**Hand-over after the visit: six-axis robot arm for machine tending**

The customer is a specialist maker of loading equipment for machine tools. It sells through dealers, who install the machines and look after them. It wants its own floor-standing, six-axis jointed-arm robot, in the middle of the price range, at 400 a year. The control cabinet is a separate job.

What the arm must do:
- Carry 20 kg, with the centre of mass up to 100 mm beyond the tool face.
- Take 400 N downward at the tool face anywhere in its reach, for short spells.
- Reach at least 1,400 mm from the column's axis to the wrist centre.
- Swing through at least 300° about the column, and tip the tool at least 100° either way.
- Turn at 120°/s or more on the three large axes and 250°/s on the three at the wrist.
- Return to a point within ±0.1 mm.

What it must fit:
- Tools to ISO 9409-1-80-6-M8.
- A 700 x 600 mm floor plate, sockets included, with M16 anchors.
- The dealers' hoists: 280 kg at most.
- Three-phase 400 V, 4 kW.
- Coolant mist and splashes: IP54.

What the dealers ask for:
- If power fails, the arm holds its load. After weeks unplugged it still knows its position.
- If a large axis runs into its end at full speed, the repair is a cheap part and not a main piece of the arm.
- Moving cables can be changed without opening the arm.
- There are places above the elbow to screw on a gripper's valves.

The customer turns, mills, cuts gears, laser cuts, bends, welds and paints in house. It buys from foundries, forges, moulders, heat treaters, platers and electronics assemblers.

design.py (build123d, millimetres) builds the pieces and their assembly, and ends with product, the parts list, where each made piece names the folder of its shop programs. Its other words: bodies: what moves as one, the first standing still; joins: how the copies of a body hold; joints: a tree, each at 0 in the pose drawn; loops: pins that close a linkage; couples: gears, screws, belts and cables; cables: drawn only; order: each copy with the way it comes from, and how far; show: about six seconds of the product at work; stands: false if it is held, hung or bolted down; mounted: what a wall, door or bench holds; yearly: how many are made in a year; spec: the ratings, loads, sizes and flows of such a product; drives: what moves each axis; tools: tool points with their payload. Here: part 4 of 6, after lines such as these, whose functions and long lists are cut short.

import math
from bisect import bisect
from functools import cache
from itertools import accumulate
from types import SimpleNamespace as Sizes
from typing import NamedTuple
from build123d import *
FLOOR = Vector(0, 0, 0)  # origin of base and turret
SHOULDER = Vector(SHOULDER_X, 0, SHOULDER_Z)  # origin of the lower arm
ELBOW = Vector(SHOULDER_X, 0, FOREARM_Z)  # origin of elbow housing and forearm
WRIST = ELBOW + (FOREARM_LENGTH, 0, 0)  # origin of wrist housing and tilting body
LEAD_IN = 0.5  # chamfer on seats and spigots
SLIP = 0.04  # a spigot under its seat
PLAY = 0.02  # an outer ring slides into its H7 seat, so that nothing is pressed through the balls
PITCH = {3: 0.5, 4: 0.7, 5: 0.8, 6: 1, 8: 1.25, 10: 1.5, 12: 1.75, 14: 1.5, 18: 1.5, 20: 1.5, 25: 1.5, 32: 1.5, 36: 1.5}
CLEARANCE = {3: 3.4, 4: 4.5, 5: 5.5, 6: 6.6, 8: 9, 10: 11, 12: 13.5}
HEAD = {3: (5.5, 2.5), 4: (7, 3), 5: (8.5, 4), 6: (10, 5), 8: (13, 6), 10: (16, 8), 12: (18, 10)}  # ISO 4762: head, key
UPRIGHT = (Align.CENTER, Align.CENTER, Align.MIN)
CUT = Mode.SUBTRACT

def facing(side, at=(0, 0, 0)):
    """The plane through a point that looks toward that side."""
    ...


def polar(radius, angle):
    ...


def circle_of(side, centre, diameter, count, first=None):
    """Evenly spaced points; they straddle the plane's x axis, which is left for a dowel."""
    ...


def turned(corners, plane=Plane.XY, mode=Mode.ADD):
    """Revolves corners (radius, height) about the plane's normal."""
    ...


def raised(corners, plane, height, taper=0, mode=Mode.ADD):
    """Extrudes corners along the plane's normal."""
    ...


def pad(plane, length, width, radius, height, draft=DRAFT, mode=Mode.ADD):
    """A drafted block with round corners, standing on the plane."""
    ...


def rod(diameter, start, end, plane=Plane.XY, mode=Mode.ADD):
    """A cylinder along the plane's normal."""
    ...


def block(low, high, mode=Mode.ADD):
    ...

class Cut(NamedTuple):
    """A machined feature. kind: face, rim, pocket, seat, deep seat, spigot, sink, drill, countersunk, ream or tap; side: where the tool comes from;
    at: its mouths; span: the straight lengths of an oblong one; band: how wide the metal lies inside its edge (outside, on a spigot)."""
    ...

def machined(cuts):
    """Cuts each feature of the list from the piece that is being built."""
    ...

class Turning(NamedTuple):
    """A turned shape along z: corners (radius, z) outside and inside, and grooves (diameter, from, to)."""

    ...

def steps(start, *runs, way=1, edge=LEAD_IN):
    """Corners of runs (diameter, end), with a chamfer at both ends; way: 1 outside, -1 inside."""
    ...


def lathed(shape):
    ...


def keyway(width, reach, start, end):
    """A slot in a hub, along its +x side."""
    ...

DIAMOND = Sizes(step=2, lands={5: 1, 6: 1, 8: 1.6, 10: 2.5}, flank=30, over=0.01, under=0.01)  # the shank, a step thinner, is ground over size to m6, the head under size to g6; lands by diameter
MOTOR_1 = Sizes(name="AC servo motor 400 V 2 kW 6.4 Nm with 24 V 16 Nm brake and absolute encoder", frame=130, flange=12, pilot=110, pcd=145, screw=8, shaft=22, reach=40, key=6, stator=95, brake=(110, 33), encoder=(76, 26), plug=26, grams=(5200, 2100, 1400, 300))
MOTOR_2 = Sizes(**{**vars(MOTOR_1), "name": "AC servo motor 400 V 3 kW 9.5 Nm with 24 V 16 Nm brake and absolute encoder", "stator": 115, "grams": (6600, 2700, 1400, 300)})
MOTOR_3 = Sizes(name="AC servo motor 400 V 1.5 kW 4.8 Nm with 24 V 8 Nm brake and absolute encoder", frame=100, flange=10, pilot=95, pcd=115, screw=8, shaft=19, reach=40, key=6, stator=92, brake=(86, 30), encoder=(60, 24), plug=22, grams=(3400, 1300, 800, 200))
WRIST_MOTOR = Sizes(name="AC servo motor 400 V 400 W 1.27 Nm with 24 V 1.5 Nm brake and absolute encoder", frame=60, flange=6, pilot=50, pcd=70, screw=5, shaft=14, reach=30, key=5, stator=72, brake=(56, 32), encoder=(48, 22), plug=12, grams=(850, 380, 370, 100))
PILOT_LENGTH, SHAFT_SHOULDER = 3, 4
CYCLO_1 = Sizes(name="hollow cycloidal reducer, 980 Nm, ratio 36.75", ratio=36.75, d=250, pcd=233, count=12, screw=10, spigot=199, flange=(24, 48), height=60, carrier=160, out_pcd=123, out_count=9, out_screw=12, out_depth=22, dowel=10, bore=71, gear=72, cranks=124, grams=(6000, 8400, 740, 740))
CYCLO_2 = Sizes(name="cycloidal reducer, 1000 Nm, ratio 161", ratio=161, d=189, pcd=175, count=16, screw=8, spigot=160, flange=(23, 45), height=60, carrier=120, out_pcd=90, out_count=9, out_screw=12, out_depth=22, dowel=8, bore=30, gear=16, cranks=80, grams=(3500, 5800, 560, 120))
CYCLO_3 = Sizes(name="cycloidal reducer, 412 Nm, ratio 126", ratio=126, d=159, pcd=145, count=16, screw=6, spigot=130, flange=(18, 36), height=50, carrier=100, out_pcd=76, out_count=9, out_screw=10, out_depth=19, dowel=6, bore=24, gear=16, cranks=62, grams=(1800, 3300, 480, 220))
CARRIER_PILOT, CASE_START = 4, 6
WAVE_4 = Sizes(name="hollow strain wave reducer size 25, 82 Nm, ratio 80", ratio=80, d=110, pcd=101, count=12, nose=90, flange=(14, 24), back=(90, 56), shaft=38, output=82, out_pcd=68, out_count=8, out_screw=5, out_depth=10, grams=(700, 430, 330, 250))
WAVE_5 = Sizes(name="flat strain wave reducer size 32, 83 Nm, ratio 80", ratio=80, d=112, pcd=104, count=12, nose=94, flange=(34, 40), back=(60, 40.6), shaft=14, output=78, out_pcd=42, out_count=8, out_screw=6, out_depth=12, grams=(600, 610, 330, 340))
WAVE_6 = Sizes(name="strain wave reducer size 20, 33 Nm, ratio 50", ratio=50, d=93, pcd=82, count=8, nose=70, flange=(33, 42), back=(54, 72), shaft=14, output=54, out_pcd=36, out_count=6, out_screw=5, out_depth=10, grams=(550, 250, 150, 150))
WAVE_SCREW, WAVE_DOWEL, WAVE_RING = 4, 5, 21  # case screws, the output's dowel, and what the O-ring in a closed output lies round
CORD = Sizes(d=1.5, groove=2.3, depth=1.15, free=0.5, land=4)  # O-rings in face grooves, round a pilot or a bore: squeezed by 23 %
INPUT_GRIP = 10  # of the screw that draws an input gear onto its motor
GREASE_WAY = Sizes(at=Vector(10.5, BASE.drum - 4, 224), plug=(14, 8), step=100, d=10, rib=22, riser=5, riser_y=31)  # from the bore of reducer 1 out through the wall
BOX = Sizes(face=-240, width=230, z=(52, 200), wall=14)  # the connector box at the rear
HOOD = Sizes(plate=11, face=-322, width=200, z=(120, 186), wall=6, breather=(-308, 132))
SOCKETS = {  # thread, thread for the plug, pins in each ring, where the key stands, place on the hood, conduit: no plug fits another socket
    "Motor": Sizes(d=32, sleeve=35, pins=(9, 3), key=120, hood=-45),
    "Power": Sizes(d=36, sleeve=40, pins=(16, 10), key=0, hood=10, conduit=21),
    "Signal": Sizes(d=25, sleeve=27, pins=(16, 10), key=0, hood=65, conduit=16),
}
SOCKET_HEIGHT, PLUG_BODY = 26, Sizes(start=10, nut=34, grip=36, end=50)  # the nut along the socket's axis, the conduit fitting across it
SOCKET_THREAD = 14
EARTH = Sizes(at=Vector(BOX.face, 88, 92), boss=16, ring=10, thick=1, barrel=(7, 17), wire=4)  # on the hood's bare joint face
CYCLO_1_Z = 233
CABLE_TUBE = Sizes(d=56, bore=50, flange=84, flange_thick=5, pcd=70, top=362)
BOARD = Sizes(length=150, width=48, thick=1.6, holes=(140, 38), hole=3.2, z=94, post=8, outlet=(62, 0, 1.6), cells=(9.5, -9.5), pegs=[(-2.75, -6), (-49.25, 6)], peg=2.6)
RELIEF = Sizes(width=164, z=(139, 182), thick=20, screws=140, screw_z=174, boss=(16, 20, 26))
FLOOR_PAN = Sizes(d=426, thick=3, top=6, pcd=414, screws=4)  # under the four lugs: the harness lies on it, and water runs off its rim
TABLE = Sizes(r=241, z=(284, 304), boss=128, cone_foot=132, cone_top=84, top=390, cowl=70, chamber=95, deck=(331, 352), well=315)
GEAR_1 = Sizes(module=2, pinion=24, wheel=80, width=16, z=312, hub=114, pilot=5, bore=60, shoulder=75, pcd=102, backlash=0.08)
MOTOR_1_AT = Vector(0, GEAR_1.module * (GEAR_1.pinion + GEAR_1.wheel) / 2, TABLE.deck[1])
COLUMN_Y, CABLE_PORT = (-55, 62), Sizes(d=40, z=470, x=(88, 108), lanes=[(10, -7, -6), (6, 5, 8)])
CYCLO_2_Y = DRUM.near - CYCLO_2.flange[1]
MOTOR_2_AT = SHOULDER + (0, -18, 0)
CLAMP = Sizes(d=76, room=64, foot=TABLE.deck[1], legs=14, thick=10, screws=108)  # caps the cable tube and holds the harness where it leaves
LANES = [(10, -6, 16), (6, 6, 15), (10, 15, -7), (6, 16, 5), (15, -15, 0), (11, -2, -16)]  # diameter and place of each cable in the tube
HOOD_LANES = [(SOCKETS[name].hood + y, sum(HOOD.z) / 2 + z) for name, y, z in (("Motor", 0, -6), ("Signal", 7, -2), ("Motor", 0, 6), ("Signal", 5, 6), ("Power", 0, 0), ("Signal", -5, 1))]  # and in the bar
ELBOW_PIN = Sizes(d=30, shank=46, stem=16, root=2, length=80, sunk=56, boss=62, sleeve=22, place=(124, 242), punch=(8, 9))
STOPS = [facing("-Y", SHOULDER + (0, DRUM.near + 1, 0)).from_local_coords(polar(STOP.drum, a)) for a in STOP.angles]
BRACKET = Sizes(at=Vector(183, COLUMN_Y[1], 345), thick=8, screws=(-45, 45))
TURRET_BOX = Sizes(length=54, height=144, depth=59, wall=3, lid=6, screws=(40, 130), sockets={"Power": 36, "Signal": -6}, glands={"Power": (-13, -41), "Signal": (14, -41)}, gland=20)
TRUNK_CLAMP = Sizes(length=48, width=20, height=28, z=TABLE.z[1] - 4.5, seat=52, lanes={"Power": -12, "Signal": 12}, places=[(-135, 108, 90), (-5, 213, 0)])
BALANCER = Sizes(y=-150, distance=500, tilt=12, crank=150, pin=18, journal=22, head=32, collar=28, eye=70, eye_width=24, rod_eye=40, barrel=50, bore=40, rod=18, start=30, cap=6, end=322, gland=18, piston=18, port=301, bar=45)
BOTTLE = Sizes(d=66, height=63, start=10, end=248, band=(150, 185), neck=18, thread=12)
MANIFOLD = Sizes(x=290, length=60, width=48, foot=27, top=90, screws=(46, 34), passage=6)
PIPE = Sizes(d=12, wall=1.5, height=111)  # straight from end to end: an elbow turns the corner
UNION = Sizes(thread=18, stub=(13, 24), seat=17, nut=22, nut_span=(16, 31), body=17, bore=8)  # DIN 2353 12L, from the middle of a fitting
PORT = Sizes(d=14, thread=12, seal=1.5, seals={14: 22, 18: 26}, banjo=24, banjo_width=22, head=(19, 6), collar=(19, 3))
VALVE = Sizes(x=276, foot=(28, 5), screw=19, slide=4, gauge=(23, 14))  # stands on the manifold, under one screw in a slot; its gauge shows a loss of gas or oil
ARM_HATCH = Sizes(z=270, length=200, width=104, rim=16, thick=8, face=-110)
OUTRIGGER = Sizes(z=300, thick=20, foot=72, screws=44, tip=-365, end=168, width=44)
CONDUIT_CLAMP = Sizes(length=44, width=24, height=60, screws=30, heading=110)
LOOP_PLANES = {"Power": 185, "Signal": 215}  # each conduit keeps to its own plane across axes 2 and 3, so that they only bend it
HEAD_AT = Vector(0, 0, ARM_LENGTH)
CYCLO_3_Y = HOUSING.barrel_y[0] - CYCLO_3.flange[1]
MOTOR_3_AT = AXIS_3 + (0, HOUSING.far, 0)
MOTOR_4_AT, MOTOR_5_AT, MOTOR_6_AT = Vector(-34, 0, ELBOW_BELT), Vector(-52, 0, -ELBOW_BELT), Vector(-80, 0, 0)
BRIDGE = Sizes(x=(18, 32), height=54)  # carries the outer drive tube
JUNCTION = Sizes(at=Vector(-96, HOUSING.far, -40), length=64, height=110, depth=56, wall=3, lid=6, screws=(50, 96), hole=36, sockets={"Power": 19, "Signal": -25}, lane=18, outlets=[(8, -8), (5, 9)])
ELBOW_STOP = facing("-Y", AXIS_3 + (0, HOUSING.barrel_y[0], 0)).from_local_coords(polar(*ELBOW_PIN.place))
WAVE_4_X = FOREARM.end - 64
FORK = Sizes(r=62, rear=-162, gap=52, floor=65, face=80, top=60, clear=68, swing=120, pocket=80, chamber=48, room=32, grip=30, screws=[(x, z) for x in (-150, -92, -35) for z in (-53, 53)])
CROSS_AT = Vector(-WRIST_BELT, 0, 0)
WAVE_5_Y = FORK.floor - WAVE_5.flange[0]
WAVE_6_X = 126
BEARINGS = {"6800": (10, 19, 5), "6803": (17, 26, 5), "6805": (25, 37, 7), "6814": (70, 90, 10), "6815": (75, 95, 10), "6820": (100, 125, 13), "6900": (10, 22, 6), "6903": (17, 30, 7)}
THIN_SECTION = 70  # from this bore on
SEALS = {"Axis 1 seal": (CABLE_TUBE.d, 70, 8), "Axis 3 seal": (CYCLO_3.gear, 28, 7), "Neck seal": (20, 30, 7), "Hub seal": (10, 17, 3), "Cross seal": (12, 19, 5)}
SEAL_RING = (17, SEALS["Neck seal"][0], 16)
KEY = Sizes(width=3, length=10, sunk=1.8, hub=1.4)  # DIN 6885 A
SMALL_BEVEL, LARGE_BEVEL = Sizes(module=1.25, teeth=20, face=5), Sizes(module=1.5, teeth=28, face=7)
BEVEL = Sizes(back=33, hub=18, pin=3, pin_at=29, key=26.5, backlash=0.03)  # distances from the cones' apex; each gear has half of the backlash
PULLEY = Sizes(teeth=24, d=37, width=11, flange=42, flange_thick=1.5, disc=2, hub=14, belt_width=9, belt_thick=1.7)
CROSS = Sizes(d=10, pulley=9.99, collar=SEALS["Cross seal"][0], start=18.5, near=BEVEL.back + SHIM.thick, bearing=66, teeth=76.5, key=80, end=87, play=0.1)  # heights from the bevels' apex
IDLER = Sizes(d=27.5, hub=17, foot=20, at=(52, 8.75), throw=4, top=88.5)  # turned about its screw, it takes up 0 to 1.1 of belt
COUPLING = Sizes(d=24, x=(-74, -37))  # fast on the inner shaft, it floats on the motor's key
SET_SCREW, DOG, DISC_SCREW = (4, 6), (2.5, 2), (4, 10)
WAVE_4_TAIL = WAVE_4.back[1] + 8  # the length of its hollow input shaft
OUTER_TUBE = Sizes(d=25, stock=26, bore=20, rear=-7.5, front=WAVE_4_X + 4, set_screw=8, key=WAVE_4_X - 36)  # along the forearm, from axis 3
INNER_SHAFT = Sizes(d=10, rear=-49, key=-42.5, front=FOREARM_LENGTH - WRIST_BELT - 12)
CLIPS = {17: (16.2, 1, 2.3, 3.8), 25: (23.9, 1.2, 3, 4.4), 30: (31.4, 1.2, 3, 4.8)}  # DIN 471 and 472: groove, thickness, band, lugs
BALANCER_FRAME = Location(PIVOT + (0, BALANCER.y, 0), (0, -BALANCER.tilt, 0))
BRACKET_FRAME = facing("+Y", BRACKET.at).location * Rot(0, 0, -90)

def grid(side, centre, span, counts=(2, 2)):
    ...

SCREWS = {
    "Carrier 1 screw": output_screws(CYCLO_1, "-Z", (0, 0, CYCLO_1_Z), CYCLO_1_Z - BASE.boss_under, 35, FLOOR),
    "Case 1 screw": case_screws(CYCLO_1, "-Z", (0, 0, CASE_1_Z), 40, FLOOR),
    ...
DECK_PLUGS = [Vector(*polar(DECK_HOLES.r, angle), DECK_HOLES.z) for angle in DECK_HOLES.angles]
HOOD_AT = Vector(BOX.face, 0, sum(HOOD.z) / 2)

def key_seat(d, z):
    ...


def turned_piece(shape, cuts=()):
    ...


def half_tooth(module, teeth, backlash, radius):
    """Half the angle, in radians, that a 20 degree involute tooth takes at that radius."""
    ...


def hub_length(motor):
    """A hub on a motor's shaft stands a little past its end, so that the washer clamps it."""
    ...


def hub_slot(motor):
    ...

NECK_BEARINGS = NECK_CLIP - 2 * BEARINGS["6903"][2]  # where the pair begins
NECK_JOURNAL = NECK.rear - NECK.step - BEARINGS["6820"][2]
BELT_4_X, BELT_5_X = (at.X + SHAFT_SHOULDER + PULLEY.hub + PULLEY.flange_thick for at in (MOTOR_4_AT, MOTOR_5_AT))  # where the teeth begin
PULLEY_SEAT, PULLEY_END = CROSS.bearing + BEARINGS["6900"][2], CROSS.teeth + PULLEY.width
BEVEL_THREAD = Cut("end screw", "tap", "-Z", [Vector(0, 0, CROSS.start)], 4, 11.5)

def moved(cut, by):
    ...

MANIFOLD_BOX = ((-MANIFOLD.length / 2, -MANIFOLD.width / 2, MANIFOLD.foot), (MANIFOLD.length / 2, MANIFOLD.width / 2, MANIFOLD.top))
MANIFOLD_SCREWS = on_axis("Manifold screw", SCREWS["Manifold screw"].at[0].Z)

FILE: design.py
OIL_PLUG_AT = Vector(MANIFOLD.length / 2, 0, BOTTLE.height)  # the cylinder is filled and bled here
OIL_WAY_AT = Vector(BALANCER.port - MANIFOLD.x, 0, MANIFOLD.foot)
MANIFOLD_CUTS = [
    MANIFOLD_SCREWS.sunk("screw wells", MANIFOLD.top - MANIFOLD_SCREWS.at[0].Z),
    moved(SCREWS["Valve screw"].tapped("valve screw"), (-MANIFOLD.x, 0, 0)),
    MANIFOLD_SCREWS.passing("screw holes", from_below=True),
    Cut("O-ring's recess", "sink", "-Z", [OIL_WAY_AT], 11, CORD.depth),
    Cut("oil way", "drill", "-Z", [OIL_WAY_AT], MANIFOLD.passage, BOTTLE.height - MANIFOLD.foot - 2),
    Cut("accumulator port", "tap", "-X", [Vector(-MANIFOLD.length / 2, 0, BOTTLE.height)], BOTTLE.neck, BOTTLE.thread + 3),
    Cut("oil plug", "tap", "+X", [OIL_PLUG_AT], PORT.d, PORT.thread + 1),
    Cut("way to the accumulator", "drill", "+X", [OIL_PLUG_AT], MANIFOLD.passage + 2, MANIFOLD.length - BOTTLE.thread - 6),
]


def make_manifold():
    with BuildPart() as manifold:
        block(*MANIFOLD_BOX)
        machined(MANIFOLD_CUTS)
    return manifold.part


BANJO_X = BOTTLE.start - PORT.seal - PORT.banjo_width / 2
PIPE_ENDS = (BANJO_X + UNION.seat, VALVE.x - UNION.seat)


def make_gas_pipe():
    with BuildPart() as pipe:
        for d, mode in ((PIPE.d, Mode.ADD), (PIPE.d - 2 * PIPE.wall, CUT)):
            rod(d, *PIPE_ENDS, facing("+X", (0, 0, PIPE.height)), mode)
    return pipe.part


def make_battery_board():
    with BuildPart() as board:
        block((-BOARD.length / 2, -BOARD.width / 2, 0), (BOARD.length / 2, BOARD.width / 2, BOARD.thick))
        with GridLocations(*BOARD.holes, 2, 2):
            Hole(BOARD.hole / 2)
        with Locations(*[(x, y + row) for x, y in BOARD.pegs for row in BOARD.cells]):
            Hole(BOARD.peg / 2)
    return board.part


# ---------------------------------------------------------------- bought parts, to their catalogue sizes
def hexagon(across, start, end, plane=Plane.XY, mode=Mode.ADD, sides=6):
    with BuildSketch(plane.offset(start)) as sketch:
        RegularPolygon(across / 2, sides, major_radius=False, rotation=180 / sides)
    extrude(sketch.sketch, end - start, mode=mode)


def bored(points, d, start, end):
    with Locations(*[(p.X, p.Y, start) for p in points]):
        Cylinder(d / 2, end - start, align=UPRIGHT, mode=CUT)


def thread(d, start, end, male=False):
    return {"male": male, "d": d, "pitch": PITCH.get(d, 1.5), "from": list(start), "to": list(end)}


@cache
def screw(standard, d, length):
    head, key = HEAD.get(d, (d, d / 2))
    tip = [(0, -length), (d / 2 - 0.5, -length), (d / 2, 0.5 - length)]
    with BuildPart() as part:
        if standard == "ISO4762":
            turned([*tip, (d / 2, 0), (head / 2, 0), (head / 2, 0.9 * d), (head / 2 - 0.1 * d, d), (0, d)])
            hexagon(key, 0.45 * d, d, mode=CUT)
        elif standard == "ISO10642":
            turned([*tip, (d / 2, -0.62 * d), (1.12 * d, 0), (0, 0)])
            hexagon(key - 0.5, -0.44 * d, 0, mode=CUT)
        elif standard == "ISO7380":
            turned([*tip, (d / 2, 0), (0.95 * d, 0), (0.95 * d, 0.08 * d), (0.7 * d, 0.4 * d, d / 2), (0.39 * d, 0.55 * d), (0, 0.55 * d)])
            hexagon(key - 0.5, 0.2 * d, d, mode=CUT)
        else:
            dog = [(0, -length), (DOG[0] / 2, -length), (DOG[0] / 2, DOG[1] - length), (d / 2, DOG[1] - length)]
            turned([*(dog if standard == "ISO4028" else tip), (d / 2, 0), (0, 0)])
            hexagon(d / 2, -0.4 * d, 0, mode=CUT)
    return part.part


@cache
def dowel(d, length):
    return turned_piece(Turning(steps(0, (d, length), edge=0.3)))


@cache
def diamond_pin(d, length):
    """A round shank, and a head that four flats relieve along x."""
    land, head = DIAMOND.lands[d] / 2, d - DIAMOND.under
    reach = math.sqrt(head ** 2 / 4 - land ** 2)
    with BuildPart() as pin:
        lathed(Turning(steps(0, (d - DIAMOND.step + DIAMOND.over, length / 2), (head, length))))
        for way in (1, -1):
            flats = [(land - math.tan(math.radians(DIAMOND.flank)), reach + 1), (land + reach * math.tan(math.radians(DIAMOND.flank)), 0)]
            raised([(way * x, y) for x, y in (*flats, (flats[0][0], -reach - 1), (d, -reach - 1), (d, reach + 1))], Plane.XY.offset(length / 2), length, mode=CUT)
    return pin.part


@cache
def washer(bore, d, thick):
    with BuildPart() as part:
        rod(d, 0, thick)
        Hole(bore / 2)
    return part.part


def circlip(d, inside=False):
    groove, thick, band, lugs = CLIPS[d]
    way = -1 if inside else 1
    with BuildPart() as part:
        with BuildSketch():
            Circle(max(groove, groove + 2 * way * band) / 2)
            Circle(min(groove, groove + 2 * way * band) / 2, mode=CUT)
            with GridLocations(0, lugs + 1, 1, 2):
                with Locations((math.sqrt((groove + way * lugs) ** 2 - (lugs + 1) ** 2) / 2, 0)):
                    Circle(lugs / 2 - 0.1)
                    Circle(lugs / 5, mode=CUT)
            Rectangle(d, 1, align=(Align.MIN, Align.CENTER), mode=CUT)
        extrude(amount=thick)
    return part.part


def parallel_key():
    with BuildPart() as part:
        with BuildSketch(facing("+X", (-KEY.sunk, 0, 0))):
            SlotOverall(KEY.length, KEY.width, rotation=90)
        extrude(amount=KEY.width)
    return part.part


@cache
def bearing_ring(name, outer):
    bore, d, width = BEARINGS[name]
    inner, rim = bore / 2 + 0.16 * (d - bore), d / 2 - 0.13 * (d - bore)
    with BuildPart() as ring:
        if outer:
            turned([(inner + 0.03, 0.3), (rim, 0.3), (rim, 0), (d / 2 - 0.3, 0), (d / 2, 0.3), (d / 2, width - 0.3), (d / 2 - 0.3, width), (rim, width), (rim, width - 0.3), (inner + 0.03, width - 0.3)])
        else:
            turned([(bore / 2, 0.3), (bore / 2 + 0.3, 0), (inner, 0), (inner, width), (bore / 2 + 0.3, width), (bore / 2, width - 0.3)])
        if bore >= THIN_SECTION:  # the balls, as one ring with the outer race, run in the inner ring's groove
            with Locations((0, 0, width / 2)):
                Torus((inner + rim) / 2, 0.14 * (d - bore) - 0.04 * outer, mode=Mode.ADD if outer else CUT)
    return ring.part


def lip_seal(name):
    """Its open side, at z = 0, looks toward the grease."""
    shaft, seat, width = SEALS[name]
    r, rim = shaft / 2, seat / 2 + 0.1
    section_ = [(1, 0), (1, 1), (0.1, 1), (0.1, 0.5), (-0.2 / (rim - r), 0.25), (0.15, 0.1), (0.35, 0.1), (0.35, 0.7), (0.75, 0.7), (0.75, 0)]
    with BuildPart() as seal:
        turned([(r + out * (rim - r), up * width) for out, up in section_])
    return seal.part


def seal_ring():
    bore, d, width = SEAL_RING
    return turned_piece(Turning(steps(0, (d, width)), steps(0, (bore, width), way=-1, edge=0.2)))


def o_ring(pilot):
    with BuildPart() as ring:
        Torus(pilot / 2 + CORD.free + CORD.d / 2, CORD.d / 2)
    return ring.part


def ring_groove(pilot, face, way):
    """A groove round a pilot, sunk into the face at that height; the metal lies that way."""
    floor = face + way * CORD.depth
    turned([(pilot / 2, face), (pilot / 2 + CORD.groove, face), (pilot / 2 + CORD.groove, floor), (pilot / 2, floor)], mode=CUT)


def earth_lug():
    (start, end), r = EARTH.barrel, EARTH.wire / 2 + 0.8
    with BuildPart() as lug:
        rod(EARTH.ring, 0, EARTH.thick)
        block((-2, 0, 0), (2, start + 1, EARTH.thick))
        rod(2 * r, start, end, facing("+Y", (0, 0, r + 0.2)))
        rod(EARTH.wire + 0.1, start + 2, end, facing("+Y", (0, 0, r + 0.2)), CUT)
        rod(5.3, 0, EARTH.thick, mode=CUT)
    return lug.part


def cable_clamp():
    c = CLAMP
    with BuildPart() as clamp:
        rod(c.d, 0, c.legs + c.thick)
        with BuildSketch():
            SlotCenterToCenter(c.screws, 14)
        extrude(amount=c.legs + c.thick)
        rod(c.room, 0, c.legs, mode=CUT)
        with GridLocations(c.screws, 0, 2, 1):
            Hole(CLEARANCE[5] / 2)
        for d, x, y in LANES:
            rod(d + 0.2, 0, c.legs + c.thick, facing("+Z", (x, y, 0)), CUT)
    return clamp.part


def motor_flats(m):
    return min(m.frame - 2, m.pcd - HEAD[m.screw][0] - 4)


def motor_plug(m, way):
    """The middle of the power plug (way 1) or the encoder plug (-1)."""
    return Vector(motor_flats(m) / 2 + m.plug / 2, way * (m.plug / 2 + 1), 10 - m.stator)


def motor_stator(m):
    with BuildPart() as stator:
        pad(Plane.XY, m.frame, m.frame, m.screw, -m.flange, draft=0)
        turned([(0, 0), ((m.pilot - SLIP) / 2, 0), ((m.pilot - SLIP) / 2, PILOT_LENGTH - LEAD_IN), (m.pilot / 2 - LEAD_IN, PILOT_LENGTH), (0, PILOT_LENGTH)])
        hexagon(motor_flats(m), -m.stator, -m.flange, sides=8)
        with Locations(*[motor_plug(m, way) - (2, 0, 0) for way in (1, -1)]):
            Box(m.plug + 4, m.plug, 20)
        bored(circle_of("+Z", FLOOR, m.pcd, 4), CLEARANCE[m.screw], -m.flange, 0)
        rod(0.55 * m.frame + 1, 10 - m.stator, -m.flange - 4, mode=CUT)
        Hole(m.shaft / 2 + 2.03)
        ring_groove(m.pilot, 0, -1)
    return stator.part


def end_screw(m):
    """Thread and length of the screw in the end of a motor's shaft."""
    return (8, 20) if m.shaft > 20 else (5, 12)


def motor_rotor(m):
    back, (d, length) = -m.stator - m.brake[1], end_screw(m)
    with BuildPart() as rotor:
        lathed(Turning(steps(back - 12, (m.encoder[0] - 16, back - 10), (m.shaft + 4, back + 8), (m.brake[0] - 18, back + 12), (m.shaft + 4, 11 - m.stator), (0.55 * m.frame, -m.flange - 5), (m.shaft + 4, SHAFT_SHOULDER), (m.shaft - 0.01, m.reach))))
        with BuildSketch(facing("+X", (0, 0, (m.reach + SHAFT_SHOULDER) / 2 - 1))):
            SlotOverall(m.reach - SHAFT_SHOULDER - 6, m.key - 0.02, rotation=90)
        extrude(amount=hub_slot(m) - 0.3)
        rod(d, m.reach - length - 2, m.reach, mode=CUT)
    return rotor.part


def motor_brake(m):
    back = -m.stator - m.brake[1]
    with BuildPart() as brake:
        rod(m.brake[0], back, -m.stator)
        rod(m.brake[0] - 17, back + 7.8, back + 12.2, mode=CUT)
        rod(m.shaft + 5, back, -m.stator, mode=CUT)
    return brake.part


def motor_encoder(m):
    back, (d, length) = -m.stator - m.brake[1], m.encoder
    with BuildPart() as encoder:
        turned([(d / 2, back), (d / 2, back - length, 4), (0, back - length), (0, back - 14), (d / 2 - 6, back - 14), (d / 2 - 6, back)])
    return encoder.part


SLEEVE_BEARING = (42, 48)  # heights of the bearing that holds a reducer's input
MAIN_BEARING = (9, 10)  # section of a cycloidal reducer's angular contact bearings


def main_bearing_heights(u):
    return CASE_START + 4, u.height - 2 - MAIN_BEARING[1]


def cyclo_case(u):
    inside, wide = u.carrier / 2 + 0.5, u.carrier / 2 + MAIN_BEARING[0]
    with BuildPart() as case:
        lathed(Turning(steps(CASE_START, (u.spigot - SLIP, u.flange[0]), (u.d, u.flange[1]), (u.spigot - SLIP, u.height)), steps(CASE_START, (2 * inside, CASE_START + 4), (2 * wide, u.height - 2), (2 * inside, u.height), way=-1)))
        bored(circle_of("+Z", FLOOR, u.pcd, u.count), CLEARANCE[u.screw], *u.flange)
        ring_groove(*sealed_face(u))
    return case.part


def cyclo_bearing(u):
    return washer(u.carrier + 0.02, u.carrier + 2 * MAIN_BEARING[0], MAIN_BEARING[1])


def output_threads(u):
    return [thread(u.out_screw, p, p + (0, 0, u.out_depth)) for p in circle_of("+Z", FLOOR, u.out_pcd, u.out_count)]


def tapped_by(threads):
    for t in threads:
        rod(t["d"], t["from"][2], t["to"][2], facing("+Z", (*t["from"][:2], 0)), CUT)


def cyclo_carrier(u):
    """Output flange, the two cycloid discs and the three crankshaft gears; their teeth are not drawn."""
    low, high = main_bearing_heights(u)
    with BuildPart() as carrier:
        lathed(Turning(steps(0, (u.carrier - SLIP, u.height)), steps(0, (u.bore, u.height), way=-1)))
        middle = (low + MAIN_BEARING[1] + high) / 2
        for way in (1, -1):
            with Locations((way, 0, middle + way * (high - middle) / 2)):
                Cylinder(u.carrier / 2 + MAIN_BEARING[0] - 1.5, high - middle - 1)
        rod(u.bore, 1, u.height - 1, mode=CUT)
        rod(u.bore + 8, SLEEVE_BEARING[0] - 0.05, SLEEVE_BEARING[1] + 0.05, mode=CUT)
        for crank in circle_of("+Z", FLOOR, u.cranks, 3):
            tip = (u.cranks - u.gear) / 2 - 0.5
            turned([(0, u.height - 1), (8, u.height - 1), (8, u.height + 2), (tip, u.height + 2), (tip, u.height + 9), (tip - 6, u.height + 9), (tip - 7, u.height + 7.5), (9, u.height + 7.5), (8, u.height + 10), (0, u.height + 10)], facing("+Z", crank))
        tapped_by(output_threads(u))
        bored(circle_of("+Z", FLOOR, u.out_pcd, 1, 0), u.dowel + 0.02, 0, u.dowel + 1)
        ring_groove(u.bore + CORD.land, 0, 1)
    return carrier.part


SLEEVE_TOP, SLEEVE_FLANGE = GEAR_1.z + GEAR_1.pilot - CYCLO_1_Z, 13
INPUT_THREADS = {
    1: [thread(5, p, p - (0, 0, SLEEVE_FLANGE)) for p in circle_of("+Z", (0, 0, SLEEVE_TOP), GEAR_1.pcd, 6)],
    5: [thread(DISC_SCREW[0], (0, 0, CROSS.end - WAVE_5_Y), (0, 0, CROSS.end - WAVE_5_Y - DISC_SCREW[1]))],
    6: [thread(BEVEL_THREAD.d, (0, 0, WAVE_6_X - CROSS.start), (0, 0, WAVE_6_X - CROSS.start - BEVEL_THREAD.depth))],
}


def cyclo_sleeve():
    u = CYCLO_1
    with BuildPart() as sleeve:
        lathed(Turning(steps(40, (u.bore - 0.1, SLEEVE_BEARING[0]), (u.bore + 7.9, SLEEVE_BEARING[1]), (u.bore - 0.1, u.height + 1), (u.gear, SLEEVE_TOP - SLEEVE_FLANGE), (GEAR_1.hub - SLIP, SLEEVE_TOP)), steps(40, (CABLE_TUBE.d + 3, SLEEVE_TOP), way=-1)))
        tapped_by(INPUT_THREADS[1])
    return sleeve.part


def cyclo_input(u, m, flange):
    """The reducer's input gear, bored for the motor whose flange lies at that height."""
    end = flange - m.reach
    with BuildPart() as gear:
        lathed(Turning(steps(u.height + 1, (u.gear, end - 1.5), (m.shaft + 9, flange - SHAFT_SHOULDER - 0.5))))
        rod(m.shaft, end, flange, mode=CUT)
        rod(CLEARANCE[end_screw(m)[0]], 0, end, mode=CUT)
        rod(HEAD[end_screw(m)[0]][0] + 0.5, 0, end - INPUT_GRIP, mode=CUT)
        keyway(m.key, hub_slot(m), end, flange)
    return gear.part


def sealed_face(u):
    """A reducer's pilot in its casting, the height of the face beside it, and the way in which the flange lies."""
    if hasattr(u, "carrier"):
        return u.spigot, u.flange[1], -1
    return (u.nose, u.flange[0], 1) if u is WAVE_5 else (u.back[0], u.flange[1], -1)


def wave_case(u):
    with BuildPart() as case:
        lathed(Turning(steps(6, (u.nose - SLIP, u.flange[0]), (u.d, u.flange[1]), (u.back[0] - SLIP, u.back[1]), edge=0.3), steps(6, (u.output + 0.04, 13), (u.output + 4, 16), (u.output - 3, 35), (u.shaft + 0.06, u.back[1]), way=-1, edge=0.3)))
        bored(circle_of("+Z", FLOOR, u.pcd, u.count), CLEARANCE[WAVE_SCREW], *u.flange)
        ring_groove(*sealed_face(u))
    return case.part


def wave_output(u):
    """The inner ring of the crossed roller bearing, with the flexspline's cup."""
    with BuildPart() as output:
        lathed(Turning(steps(0, (u.output - SLIP, 13.05), (u.output + 3, 15.95), (u.output - 4, 34)), steps(0, (u.shaft + 0.06 if u is WAVE_4 else u.shaft - 6, 16), (u.output - 6, 34), way=-1, edge=0.2)))
        tapped_by(output_threads(u))
        bored(circle_of("+Z", FLOOR, u.out_pcd, 1, 0), WAVE_DOWEL + 0.02, 0, WAVE_DOWEL + 1)
        if u is not WAVE_4:
            ring_groove(WAVE_RING, 0, 1)
    return output.part

def wave_generator(u):
    """The wave generator with its shaft: hollow on axis 4, keyed and tapped on axes 5 and 6."""
    cam = (u.output - 6.2, 34.9)
    with BuildPart() as part:
        if u is WAVE_4:
            lathed(Turning(steps(0, (u.shaft, 25), cam, (u.shaft, WAVE_4_TAIL)), steps(0, (OUTER_TUBE.d, WAVE_4_TAIL), way=-1)))
            keyway(KEY.width, OUTER_TUBE.d / 2 + KEY.hub, 0, WAVE_4_TAIL)
        elif u is WAVE_5:
            lathed(Turning(steps(16.1, (u.shaft, 25), cam, (u.shaft, PULLEY_SEAT - WAVE_5_Y), (CROSS.pulley, CROSS.end - WAVE_5_Y))))
            machined([key_seat(CROSS.d, CROSS.key - WAVE_5_Y)])
            tapped_by(INPUT_THREADS[5])
        else:
            lathed(Turning(steps(16.1, (u.shaft, 25), cam, (u.shaft, WAVE_6_X - CROSS.near), (CROSS.d, WAVE_6_X - CROSS.start))))
            machined([key_seat(CROSS.d, WAVE_6_X - BEVEL.key)])
            tapped_by(INPUT_THREADS[6])
    return part.part


def bevel_front(size):
    """The flat inside a mitre gear's teeth, from the apex."""
    cone = size.module * size.teeth / math.sqrt(2)
    return (cone + 1.25 * size.module + 1) / math.sqrt(2) * (1 - size.face / cone)


def mitre_gear(size, held="key", bore=CROSS.d, hub=BEVEL.hub):
    """A straight mitre gear, with its apex at the origin and its hub up; a flank lies on +x, so that two like gears mesh."""
    m, cone, s = size.module, size.module * size.teeth / math.sqrt(2), math.sqrt(0.5)
    toe = 1 - size.face / cone
    heel = lambda rise: ((cone + rise) * s, (cone - rise) * s)  # radius and height of a point on the back cone
    tip, root = heel(m), heel(-1.25 * m - 1)
    with BuildPart() as gear:
        turned([(0, bevel_front(size)), (root[0] * toe, bevel_front(size)), (tip[0] * toe, tip[1] * toe), tip, root, (hub / 2, root[1]), (hub / 2, BEVEL.back), (0, BEVEL.back)])
        flank = []
        for radius in (cone - 1.25 * m, cone - 0.7 * m, cone - 0.3 * m, cone, cone + 0.5 * m, cone + 1.3 * m):
            x, y = polar(radius, math.degrees(math.pi * m / 2 / cone - half_tooth(m, 2 * cone / m, BEVEL.backlash, radius)))
            flank.append(Vector(heel(x - cone)[0], y, heel(x - cone)[1]))
        corners = [*flank, *[Vector(p.X, -p.Y, p.Z) for p in flank[::-1]]]
        gap = Solid.make_loft([Wire.make_polygon([p * f for p in corners]) for f in (toe - 0.08, 1.08)], ruled=True)
        with PolarLocations(0, size.teeth, start_angle=90 / size.teeth):
            add(gap, mode=CUT)
        Hole(bore / 2)
        if held == "key":
            keyway(KEY.width, bore / 2 + KEY.hub, 0, BEVEL.back)
        elif held == "pin":
            rod(BEVEL.pin, -hub, hub, facing("+X", (0, 0, BEVEL.pin_at)), CUT)
        else:
            rod(SET_SCREW[0], 0, hub, facing("+X", (0, 0, BEVEL.pin_at)), CUT)
    return gear.part


def timing_belt(centres, *idlers):
    """The belt's back, lying on the tips of the teeth of its pulleys and idlers (place, diameter)."""
    wheels = [(FLOOR, PULLEY.d), (Vector(centres, 0), PULLEY.d), *[(Vector(at), d) for at, d in idlers]]
    runs = list(zip(wheels, wheels[1:] + wheels[:1]))
    outward = [math.degrees(math.atan2((b - a).Y, (b - a).X) - math.acos((d - e) / 2 / (b - a).length)) for (a, d), (b, e) in runs]
    with BuildPart() as belt:
        with BuildSketch(Plane.XY.offset((PULLEY.width - PULLEY.belt_width) / 2)):
            for over, mode in ((PULLEY.belt_thick, Mode.ADD), (0, CUT)):
                with BuildLine():
                    for k, ((a, d), (b, e)) in enumerate(runs):
                        CenterArc(a, d / 2 + over, outward[k - 1], (outward[k] - outward[k - 1]) % 360)
                        Line(a + polar(d / 2 + over, outward[k]), b + polar(e / 2 + over, outward[k]))
                make_face(mode=mode)
        extrude(amount=PULLEY.belt_width)
    return belt.part


IDLER_RACE = (CROSS.teeth + 3.5, PULLEY_END - 3.5)


def idler_hub():
    """The eccentric, round the wheel's axis; a pin in the small hole turns it about its screw."""
    screw_axis = facing("+Z", (-IDLER.throw, 0, 0))
    with BuildPart() as hub:
        rod(IDLER.foot, FORK.floor, CROSS.teeth - 1, screw_axis)
        rod(IDLER.hub, CROSS.teeth - 1, IDLER.top)
        rod(IDLER.hub + 2, *IDLER_RACE)
        rod(CLEARANCE[4], FORK.floor, IDLER.top, screw_axis, CUT)
        rod(3, IDLER.top - 5, IDLER.top, facing("+Z", (IDLER.throw, 0, 0)), CUT)
    return hub.part


def idler_wheel():
    with BuildPart() as wheel:
        rod(IDLER.d, CROSS.teeth, PULLEY_END)
        rod(IDLER.hub + 0.06, CROSS.teeth, PULLEY_END, mode=CUT)
        rod(IDLER.hub + 2.06, IDLER_RACE[0] - 0.03, IDLER_RACE[1] + 0.03, mode=CUT)
    return wheel.part


def coupling():
    rear, front = COUPLING.x
    with BuildPart() as part:
        lathed(Turning(steps(rear, (COUPLING.d, front)), steps(rear, (WRIST_MOTOR.shaft, INNER_SHAFT.rear), (INNER_SHAFT.d - PLAY, front), way=-1)))
        keyway(WRIST_MOTOR.key, hub_slot(WRIST_MOTOR), rear, INNER_SHAFT.rear)
        keyway(KEY.width, INNER_SHAFT.d / 2 + KEY.hub, INNER_SHAFT.rear, front)
    return part.part


BARREL_THREADS = [thread(5, p, p - (0, 0, 10)) for p in SCREWS["Manifold screw"].under(SCREWS["Manifold screw"].grip)]
EYE_CENTRES = BALANCER.distance - BALANCER.crank
PISTON_BACK = BALANCER.start + BALANCER.cap + 1  # with the arm upright
STROKE = BALANCER.end - BALANCER.gland - PISTON_BACK - BALANCER.piston


def balancer_barrel():
    b, along = BALANCER, facing("+X")
    with BuildPart() as barrel:
        rod(b.eye, -b.eye_width / 2, b.eye_width / 2, facing("+Y"))
        turned([(0, b.start), (b.barrel / 2, b.start, 6), (b.barrel / 2, b.end, 2), (0, b.end)], along)
        block((MANIFOLD.x - MANIFOLD.length / 2, -MANIFOLD.width / 2, 0), (MANIFOLD.x + MANIFOLD.length / 2, MANIFOLD.width / 2, MANIFOLD.foot))
        rod(b.bore + 0.06, b.start + b.cap, b.end - b.gland, along, CUT)
        rod(b.rod + 0.06, b.end - b.gland, b.end, along, CUT)
        rod(b.journal, -b.eye_width, b.eye_width, facing("+Y"), CUT)
        rod(MANIFOLD.passage, 0, MANIFOLD.foot, facing("+Z", (b.port, 0, 0)), CUT)
        rod(3, 0, b.barrel, facing("-Z", (PISTON_BACK + 0.5, 0, 0)), CUT)
        tapped_by(BARREL_THREADS)
    return barrel.part


def balancer_rod():
    b, eye = BALANCER, facing("+Y", (EYE_CENTRES, 0, 0))
    with BuildPart() as part:
        rod(b.bore, PISTON_BACK, PISTON_BACK + b.piston, facing("+X"))
        rod(b.rod, PISTON_BACK, EYE_CENTRES, facing("+X"))
        rod(b.rod_eye, -b.eye_width / 2, b.eye_width / 2, eye)
        rod(b.journal, -b.eye_width, b.eye_width, eye, CUT)
    return part.part


BOTTLE_SEAT = MANIFOLD.x - MANIFOLD.length / 2


def accumulator():
    b, along, r = BOTTLE, facing("+X", (0, 0, BOTTLE.height)), BOTTLE.d / 2
    with BuildPart() as bottle:
        turned([(0, b.start), (r, b.start, 14), (r, b.band[0]), (r + 1.5, b.band[0]), (r + 1.5, b.band[1]), (r, b.band[1]), (r, b.end, 28), (0, b.end)], along)
        hexagon(27, b.end - 6, BOTTLE_SEAT - PORT.seal, along)
        rod(b.neck, BOTTLE_SEAT - PORT.seal, BOTTLE_SEAT + b.thread, along)
        turned([(0, b.start + 18), (r - 4, b.start + 18, 8), (r - 4, b.end - 8, 22), (4, b.end - 8), (4, BOTTLE_SEAT + b.thread), (0, BOTTLE_SEAT + b.thread)], along, CUT)
        rod(PORT.d, b.start, b.start + PORT.thread + 2, along, CUT)
        rod(4, b.start, b.start + 18, along, CUT)
    return bottle.part


BANJO_FACES = (BOTTLE.start - PORT.seal - PORT.banjo_width, BOTTLE.start - PORT.seal)
BANJO_GRIP = PORT.banjo_width + 2 * PORT.seal


def banjo():
    along, up = facing("+X", (0, 0, BOTTLE.height)), facing("+Z", (BANJO_X, 0, BOTTLE.height))
    with BuildPart() as part:
        rod(PORT.banjo, *BANJO_FACES, along)
        rod(UNION.thread - 3, 0, UNION.stub[0], up)
        rod(UNION.thread, *UNION.stub, up)
        rod(PORT.d + 0.2, *BANJO_FACES, along, CUT)
        rod(PORT.d + 4, BANJO_X - 5, BANJO_X + 5, along, CUT)
        rod(UNION.bore, 0, UNION.stub[1], up, CUT)
    return part.part


def union(plane):
    """A fitting's stub with its union nut drawn up; the cutting ring is not drawn."""
    rod(UNION.thread - 3, 0, UNION.stub[0], plane)
    rod(UNION.thread, *UNION.stub, plane)
    hexagon(UNION.nut, *UNION.nut_span, plane)
    rod(PIPE.d, UNION.seat, UNION.nut_span[1], plane, CUT)
    rod(UNION.bore - 1, 0, UNION.seat, plane, CUT)


SWIVEL_THREAD = (UNION.nut_span[0], UNION.stub[1])


def swivel_elbow():
    """Heights from the bottle's axis."""
    corner = PIPE.height - BOTTLE.height
    with BuildPart() as part:
        hexagon(UNION.nut, *UNION.nut_span)
        rod(PIPE.d, UNION.nut_span[1], corner)
        pad(Plane.XY.offset(corner - UNION.body / 2), UNION.body, UNION.body, 3, UNION.body, draft=0)
        union(facing("+X", (0, 0, corner)))
        rod(UNION.thread, *SWIVEL_THREAD, mode=CUT)
        rod(UNION.bore, 0, corner + UNION.bore / 2, mode=CUT)
    return part.part


def banjo_bolt():
    with BuildPart() as bolt:
        hexagon(PORT.head[0], 0, PORT.head[1])
        rod(PORT.d, -BANJO_GRIP - PORT.thread, 0)
        rod(6, -BANJO_GRIP - PORT.thread, -4, mode=CUT)
        rod(4, -PORT.d, PORT.d, facing("+Y", (0, 0, -BANJO_GRIP / 2)), CUT)
    return bolt.part


def oil_plug():
    with BuildPart() as part:
        rod(PORT.collar[0], 0, PORT.collar[1])
        rod(PORT.d, -PORT.thread, 0)
        hexagon(6, -4, PORT.collar[1], mode=CUT)
    return part.part


def bonded_seal(d):
    return washer(d + 0.2, PORT.seals[d], PORT.seal)


def charging_valve():
    v, rise = VALVE, PIPE.height - MANIFOLD.top
    with BuildPart() as valve:
        hexagon(UNION.body, 0, rise + 9)
        block((0, -6, 0), (v.foot[0], 6, v.foot[1]))
        rod(v.gauge[0], UNION.body / 2 - 1, UNION.body / 2 + v.gauge[1], facing("+Y", (0, 0, rise - 4)))
        union(facing("-X", (0, 0, rise)))
        machined([Cut("slot", "pocket", "+Z", [Vector(v.screw, 0, v.foot[1])], CLEARANCE[5], v.foot[1], (v.slide, 0))])
    return valve.part


def breather():
    """An angled fitting: its cap lies on the thread's axis, and its spout points down."""
    with BuildPart() as part:
        rod(8, -6, 0)
        hexagon(13, 0, 15)
        turned([(0, 15), (4, 15), (4, 24, 1.5), (0, 24)])
        turned([(0, 0), (4, 0), (4, 50, 1.5), (0, 50)], facing("-Y", (0, 0, 10)))
    return part.part


def socket(name, live=False):
    """A receptacle that takes power has pins; one that gives it has sleeves, sunk in its insulator."""
    s = SOCKETS[name]
    with BuildPart() as part:
        rod(s.d, -SOCKET_THREAD, 0)
        hexagon(s.sleeve + 2, 0, 5, Plane.XY.rotated((0, 0, 30)))
        rod(s.sleeve, 5, SOCKET_HEIGHT)
        rod(s.d - 2, PLUG_BODY.start, SOCKET_HEIGHT, mode=CUT)
        if live:
            rod(s.d - 6, PLUG_BODY.start, SOCKET_HEIGHT - 1)
        for k, pins in enumerate(s.pins, 1):
            with PolarLocations(s.d / 2 - 4.5 * k, pins):
                with Locations((0, 0, PLUG_BODY.start)):
                    Cylinder(0.8, SOCKET_HEIGHT if live else 10, align=UPRIGHT, mode=CUT if live else Mode.ADD)
        with Locations(Rot(0, 0, s.key)):
            block((s.d / 2 - 2.5, -1, PLUG_BODY.start), (s.d / 2, 1, SOCKET_HEIGHT - 2))
    return part.part


def plug_outlet(name):
    """The plane from which an angled plug's conduit leaves."""
    return facing("+X", (0, 0, LOOP_PLANES[name] - JUNCTION.at.Y - JUNCTION.depth))


def cable_plug(name):
    """Coupling nut, angled body and conduit fitting; its contacts are not drawn."""
    s, p, outlet = SOCKETS[name], PLUG_BODY, plug_outlet(name)
    with BuildPart() as part:
        lathed(Turning(steps(p.start, (s.sleeve + 6, p.nut), (s.d - 2, outlet.origin.Z + s.d / 2 - 1), edge=1)))
        rod(s.conduit + 3, 0, p.grip, outlet)
        rod(s.conduit + 6, p.grip - 4, p.end, outlet)
        rod(s.sleeve, p.start, SOCKET_HEIGHT, mode=CUT)
        rod(s.conduit + 0.2, p.grip, p.end, outlet, CUT)
    return part.part


def conduit_clamp():
    """The conduits run along its y."""
    c = CONDUIT_CLAMP
    with BuildPart() as clamp:
        pad(Plane.XY, c.length, c.width, 3, c.height, draft=0)
        for name, y in LOOP_PLANES.items():
            rod(SOCKETS[name].conduit + 0.2, -c.width, c.width, facing("+Y", (0, 0, y - OUTRIGGER.end)), CUT)
        bored(SCREWS["Conduit clamp screw"].at, CLEARANCE[5], 0, c.height)
    return clamp.part


def trunk_clamp():
    """The trunks run along its x."""
    c = TRUNK_CLAMP
    with BuildPart() as clamp:
        pad(Plane.XY, c.width, c.length, 6, c.height, draft=0)
        for (d, *_), y in zip(LANES[4:], c.lanes.values()):
            rod(d, -c.width, c.width, facing("+X", (0, y, c.height / 2)), CUT)
        Hole(CLEARANCE[6] / 2)
    return clamp.part


def strain_relief():
    r = RELIEF
    with BuildPart() as bar:
        block((BOX.face, -r.width / 2, r.z[0]), (BOX.face + r.thick, r.width / 2, r.z[1]))
        for (d, *_), (y, z) in zip(LANES, HOOD_LANES):
            rod(d, 0, r.thick, facing("+X", (BOX.face, y, z)), CUT)
        for at in SCREWS["Strain relief screw"].at:
            rod(CLEARANCE[5], -r.thick, 0, facing("+X", at), CUT)
    return bar.part


def grommet():
    port = CABLE_PORT
    with BuildPart() as part:
        rod(port.d + 0.4, *port.x, facing("+X", (0, 0, port.z)))
        for d, y, rise in port.lanes:
            rod(d + 0.2, *port.x, facing("+X", (0, y, port.z + rise)), CUT)
    return part.part


def board_post():
    with BuildPart() as post:
        hexagon(5.5, 0, BOARD.post)
        rod(3, -5, 0)
        rod(3, BOARD.post - 6, BOARD.post, mode=CUT)
    return post.part


def box_threads(j):
    return [thread(SOCKETS[name].d, (0, y, j.depth), (0, y, j.depth - j.lid)) for name, y in j.sockets.items()]


def connector_housing(j):
    """A closed box with a screw well in each corner, and threads for its sockets."""
    pad(Plane.XY, j.length, j.height, 4, j.depth, draft=0)
    with Locations(*grid("+Z", (0, 0, j.wall), j.screws)):
        Box(15, 15, j.depth, align=UPRIGHT, mode=CUT)
    for half in (Vector(j.length / 2 - j.wall, j.height / 2 - 18), Vector(j.screws[0] / 2 - 10.5, j.height / 2 - j.lid)):
        block((-half.X, -half.Y, j.wall), (half.X, half.Y, j.depth - j.lid), CUT)
    bored(grid("+Z", FLOOR, j.screws), CLEARANCE[4], 0, j.wall)
    tapped_by(box_threads(j))


def turret_box():
    j = TURRET_BOX
    with BuildPart() as box:
        connector_housing(j)
        for (d, *_), at in zip(LANES[4:], j.glands.values()):
            inlet = facing("+Z", (*at, j.depth))
            hexagon(d + 10, 0, j.gland, inlet)
            rod(d, -j.lid, j.gland, inlet, CUT)
    return box.part


def junction_box():
    j = JUNCTION
    with BuildPart() as box:
        connector_housing(j)
        rod(j.hole, 0, j.wall, mode=CUT)
        for d, x in j.outlets:
            outlet = facing("+Y", (x, 0, j.lane))
            hexagon(d + 10, j.height / 2, j.height / 2 + 14, outlet)
            rod(d + 0.2, 0, j.height, outlet, CUT)
    return box.part


# ---------------------------------------------------------------- where each copy sits, and with which body it moves
def on(side, at):
    return facing(side, at).location


def frame(origin):
    return origin if isinstance(origin, Location) else Location(origin)


CROSSING = WRIST + CROSS_AT
SHAFTS = on("+X", ELBOW)
MOTORS = {  # sizes, flange, the bodies of stator and rotor
    1: (MOTOR_1, on("-Z", MOTOR_1_AT) * Rot(0, 0, 180), "turret", "rotor 1"),
    2: (MOTOR_2, on("-Y", MOTOR_2_AT) * Rot(0, 0, 180), "turret", "rotor 2"),
    3: (MOTOR_3, on("-Y", ELBOW + MOTOR_3_AT) * Rot(0, 0, -90), "elbow", "rotor 3"),
    4: (WRIST_MOTOR, on("+X", ELBOW + MOTOR_4_AT), "elbow", "rotor 4"),
    5: (WRIST_MOTOR, on("+X", ELBOW + MOTOR_5_AT), "elbow", "rotor 5"),
    6: (WRIST_MOTOR, on("+X", ELBOW + MOTOR_6_AT), "elbow", "inner shaft"),
}
REDUCERS = {  # sizes, output face, the bodies of case, output and input
    1: (CYCLO_1, on("+Z", (0, 0, CYCLO_1_Z)), "turret", "base", "centre gear"),
    2: (CYCLO_2, on("+Y", SHOULDER + (0, CYCLO_2_Y, 0)), "turret", "arm", "rotor 2"),
    3: (CYCLO_3, on("+Y", SHOULDER + HEAD_AT + (0, CYCLO_3_Y, 0)), "elbow", "arm", "rotor 3"),
    4: (WAVE_4, on("-X", ELBOW + (WAVE_4_X, 0, 0)), "elbow", "wrist", "outer tube"),
    5: (WAVE_5, on("+Y", WRIST + (0, WAVE_5_Y, 0)), "wrist", "hand", "input 5"),
    6: (WAVE_6, on("-X", WRIST + (WAVE_6_X, 0, 0)), "hand", "flange", "input 6"),
}
CROSS_SHAFTS = [("cross 5", "wrist", on("+Y", CROSSING)), ("cross 6", "wrist", on("-Y", CROSSING)), ("hand shaft", "hand", on("-Y", WRIST))]
PULLEY_SHAFTS = [*[(body, at) for body, _, at in CROSS_SHAFTS], ("input 5", on("+Y", WRIST))]
BEVELS = {"Large bevel": PULLEY_SHAFTS[:1], "Small bevel": [*PULLEY_SHAFTS[1:3], ("input 6", on("+X", WRIST))], "Shaft bevel": [("inner shaft", on("-X", CROSSING))]}
BEVEL_FRONTS = {"Large bevel": bevel_front(LARGE_BEVEL), "Small bevel": bevel_front(SMALL_BEVEL)}
UPSIDE_DOWN = Rot(180, 0, 0)
BEARING_SEATS = {  # for each copy: place, inner body, outer body, and the copy that its inner ring is pressed on
    "6805": [(SHAFTS * Pos(0, 0, BRIDGE.x[0]), "outer tube", "elbow", "Outer tube-1")],
    "6803": [(SHAFTS * Pos(0, 0, BELT_4_X), "middle tube", "outer tube", "Middle tube-1")],
    "6903": [(on("+X", WRIST) * Pos(0, 0, NECK_BEARINGS + k * BEARINGS["6903"][2]), "middle tube", "wrist", "Middle tube-1") for k in range(2)],
    "6800": [(on("-X", CROSSING) * Pos(0, 0, CROSS.near), "inner shaft", "middle tube", "Inner shaft-1")],
    "6814": [(Pos(0, 0, TABLE.deck[0]), "centre gear", "turret", "Centre gear-1")],
    "6820": [(on("+X", WRIST) * Pos(0, 0, NECK_JOURNAL), "wrist", "elbow", "Wrist neck-1")],
    "6815": [(on("+Y", WRIST - (0, FORK.floor, 0)), "hand", "wrist", "Trunnion-1")],
    "6900": [(at * Pos(0, 0, z), shaft, holder, f"Cross shaft-{k}") for k, (shaft, holder, at) in enumerate(CROSS_SHAFTS, 1) for z in (CROSS.near, CROSS.bearing)],
}
SCREW_BODIES = {
    "base": ["Carrier 1", "Cable tube", "Hood", "Board", "Earth", "Strain relief", "Floor pan"],
    "centre gear": ["Centre gear"],
    "turret": ["Case 1", "Clamp", "Motor 1", "Motor 2", "Case 2", "Shoulder cover", "Pivot", "Bracket", "Turret box", "Trunk clamp", "Crash hatch"],
    "arm": ["Carrier 2", "Carrier 3", "Hub cover", "Head cover", "Lever", "Hatch", "Outrigger", "Conduit clamp"],
    "barrel": ["Manifold", "Valve"],
    "elbow": ["Case 3", "Motor 3", "Motor 4", "Motor 5", "Motor 6", "Plate 4", "Plate 5", "Junction box", "Belt hatch", "Rear cover", "Forearm", "Case 4"],
    "wrist": ["Neck", "Fork", "Cartridge 5", "Cartridge 6", "Case 5", "Idler 5", "Idler 6", "Near cover", "Far cover"],
    "hand": ["Output 5", "Trunnion", "Case 6"],
    "flange": ["Flange"],
}
DOWEL_SEATS = {"Base dowel": ("base", "Base-1"), "Hub dowel": ("arm", "Lower arm-1"), "Head dowel": ("arm", "Lower arm-1"), "Forearm dowel": ("elbow", "Elbow housing-1"), "Fork dowel": ("wrist", "Wrist neck-1"),
               "Neck dowel": ("wrist", "Wrist neck-1"), "Hand dowel": ("hand", "Tilting body-1"), "Flange dowel": ("flange", "Tool flange-1")}
INPUT_SCREWS = {2: (8, 25), 3: (5, 20)}
MANIFOLD_PILOT = 8 - 2 * CORD.free
CLOSED_OUTPUTS = (1, 2, 3, 5, 6)
O_RINGS = {  # what each lies round
    "Motor O-ring": MOTOR_1.pilot, "Motor 3 O-ring": MOTOR_3.pilot, "Manifold O-ring": MANIFOLD_PILOT, "Cable tube O-ring": CABLE_TUBE.d,
    **{f"Reducer {k} O-ring": sealed_face(u)[0] for k, (u, *_) in REDUCERS.items()}, **{f"Carrier {k} O-ring": REDUCERS[k][0].bore + CORD.land if k < 4 else WAVE_RING for k in CLOSED_OUTPUTS},
}
IDLERS = {f"idler {k}": on(side, CROSSING) * Pos(*IDLER.at) for k, side in ((5, "+Y"), (6, "-Y"))}
EARTH_FRAME = on("+X", EARTH.at)
HATCH_FRAME = on("+Y", SHOULDER + (0, ARM_HATCH.face, ARM_HATCH.z))
JUNCTION_FRAME = on("+Y", ELBOW + JUNCTION.at)
TURRET_BOX_FRAME = BRACKET_FRAME * Pos(0, 0, BRACKET.thick)
BOARD_FRAME = on("+X", (BOX.face + BOARD.post, 0, BOARD.z))
PLUG_HEADINGS = (50, 143)  # of the conduits where they leave turret and elbow, from +x toward +z
LOOP_ENDS = {name: [("turret", TURRET_BOX_FRAME * Pos(0, TURRET_BOX.sockets[name], TURRET_BOX.depth) * Rot(0, 0, 90 - PLUG_HEADINGS[0])),
                    ("elbow", JUNCTION_FRAME * Pos(0, JUNCTION.sockets[name], JUNCTION.depth) * Rot(0, 0, -PLUG_HEADINGS[1]))] for name in LOOP_PLANES}
STOP_SEATS = [("turret", on("-Y", at)) for at in STOPS]
ELBOW_PIN_FOOT = on("-Y", ELBOW + ELBOW_STOP) * Pos(0, 0, -ELBOW_PIN.sunk)
BOTTLE_AXIS = BALANCER_FRAME * on("+X", (0, 0, BOTTLE.height))
OIL_PORT = MANIFOLD.x + MANIFOLD.length / 2


def shaft_end(k, beyond=0):
    m, at, _, body = MOTORS[k]
    return body, at * Pos(0, 0, SHAFT_SHOULDER + hub_length(m) + beyond)


PLACES = {
    "Base": [("base", Location())],
    "Connector hood": [("base", Location())],
    **{f"{name} socket": [("base", on("-X", (HOOD.face, s.hood, HOOD_AT.Z)))] for name, s in SOCKETS.items()},
    **{f"{name} {part}": [ends[k]] for name, ends in LOOP_ENDS.items() for part, k in (("outlet", 0), ("plug", 0), ("loop socket", 1), ("elbow plug", 1))},
    "Strain relief": [("base", Location())],
    "Floor pan": [("base", Pos(0, 0, FLOOR_PAN.top - FLOOR_PAN.thick))],
    "Deck plug": [("base", Pos(at)) for at in DECK_PLUGS],
    "Axis 1 drain plug": [("base", on("+Y", GREASE_WAY.at))],
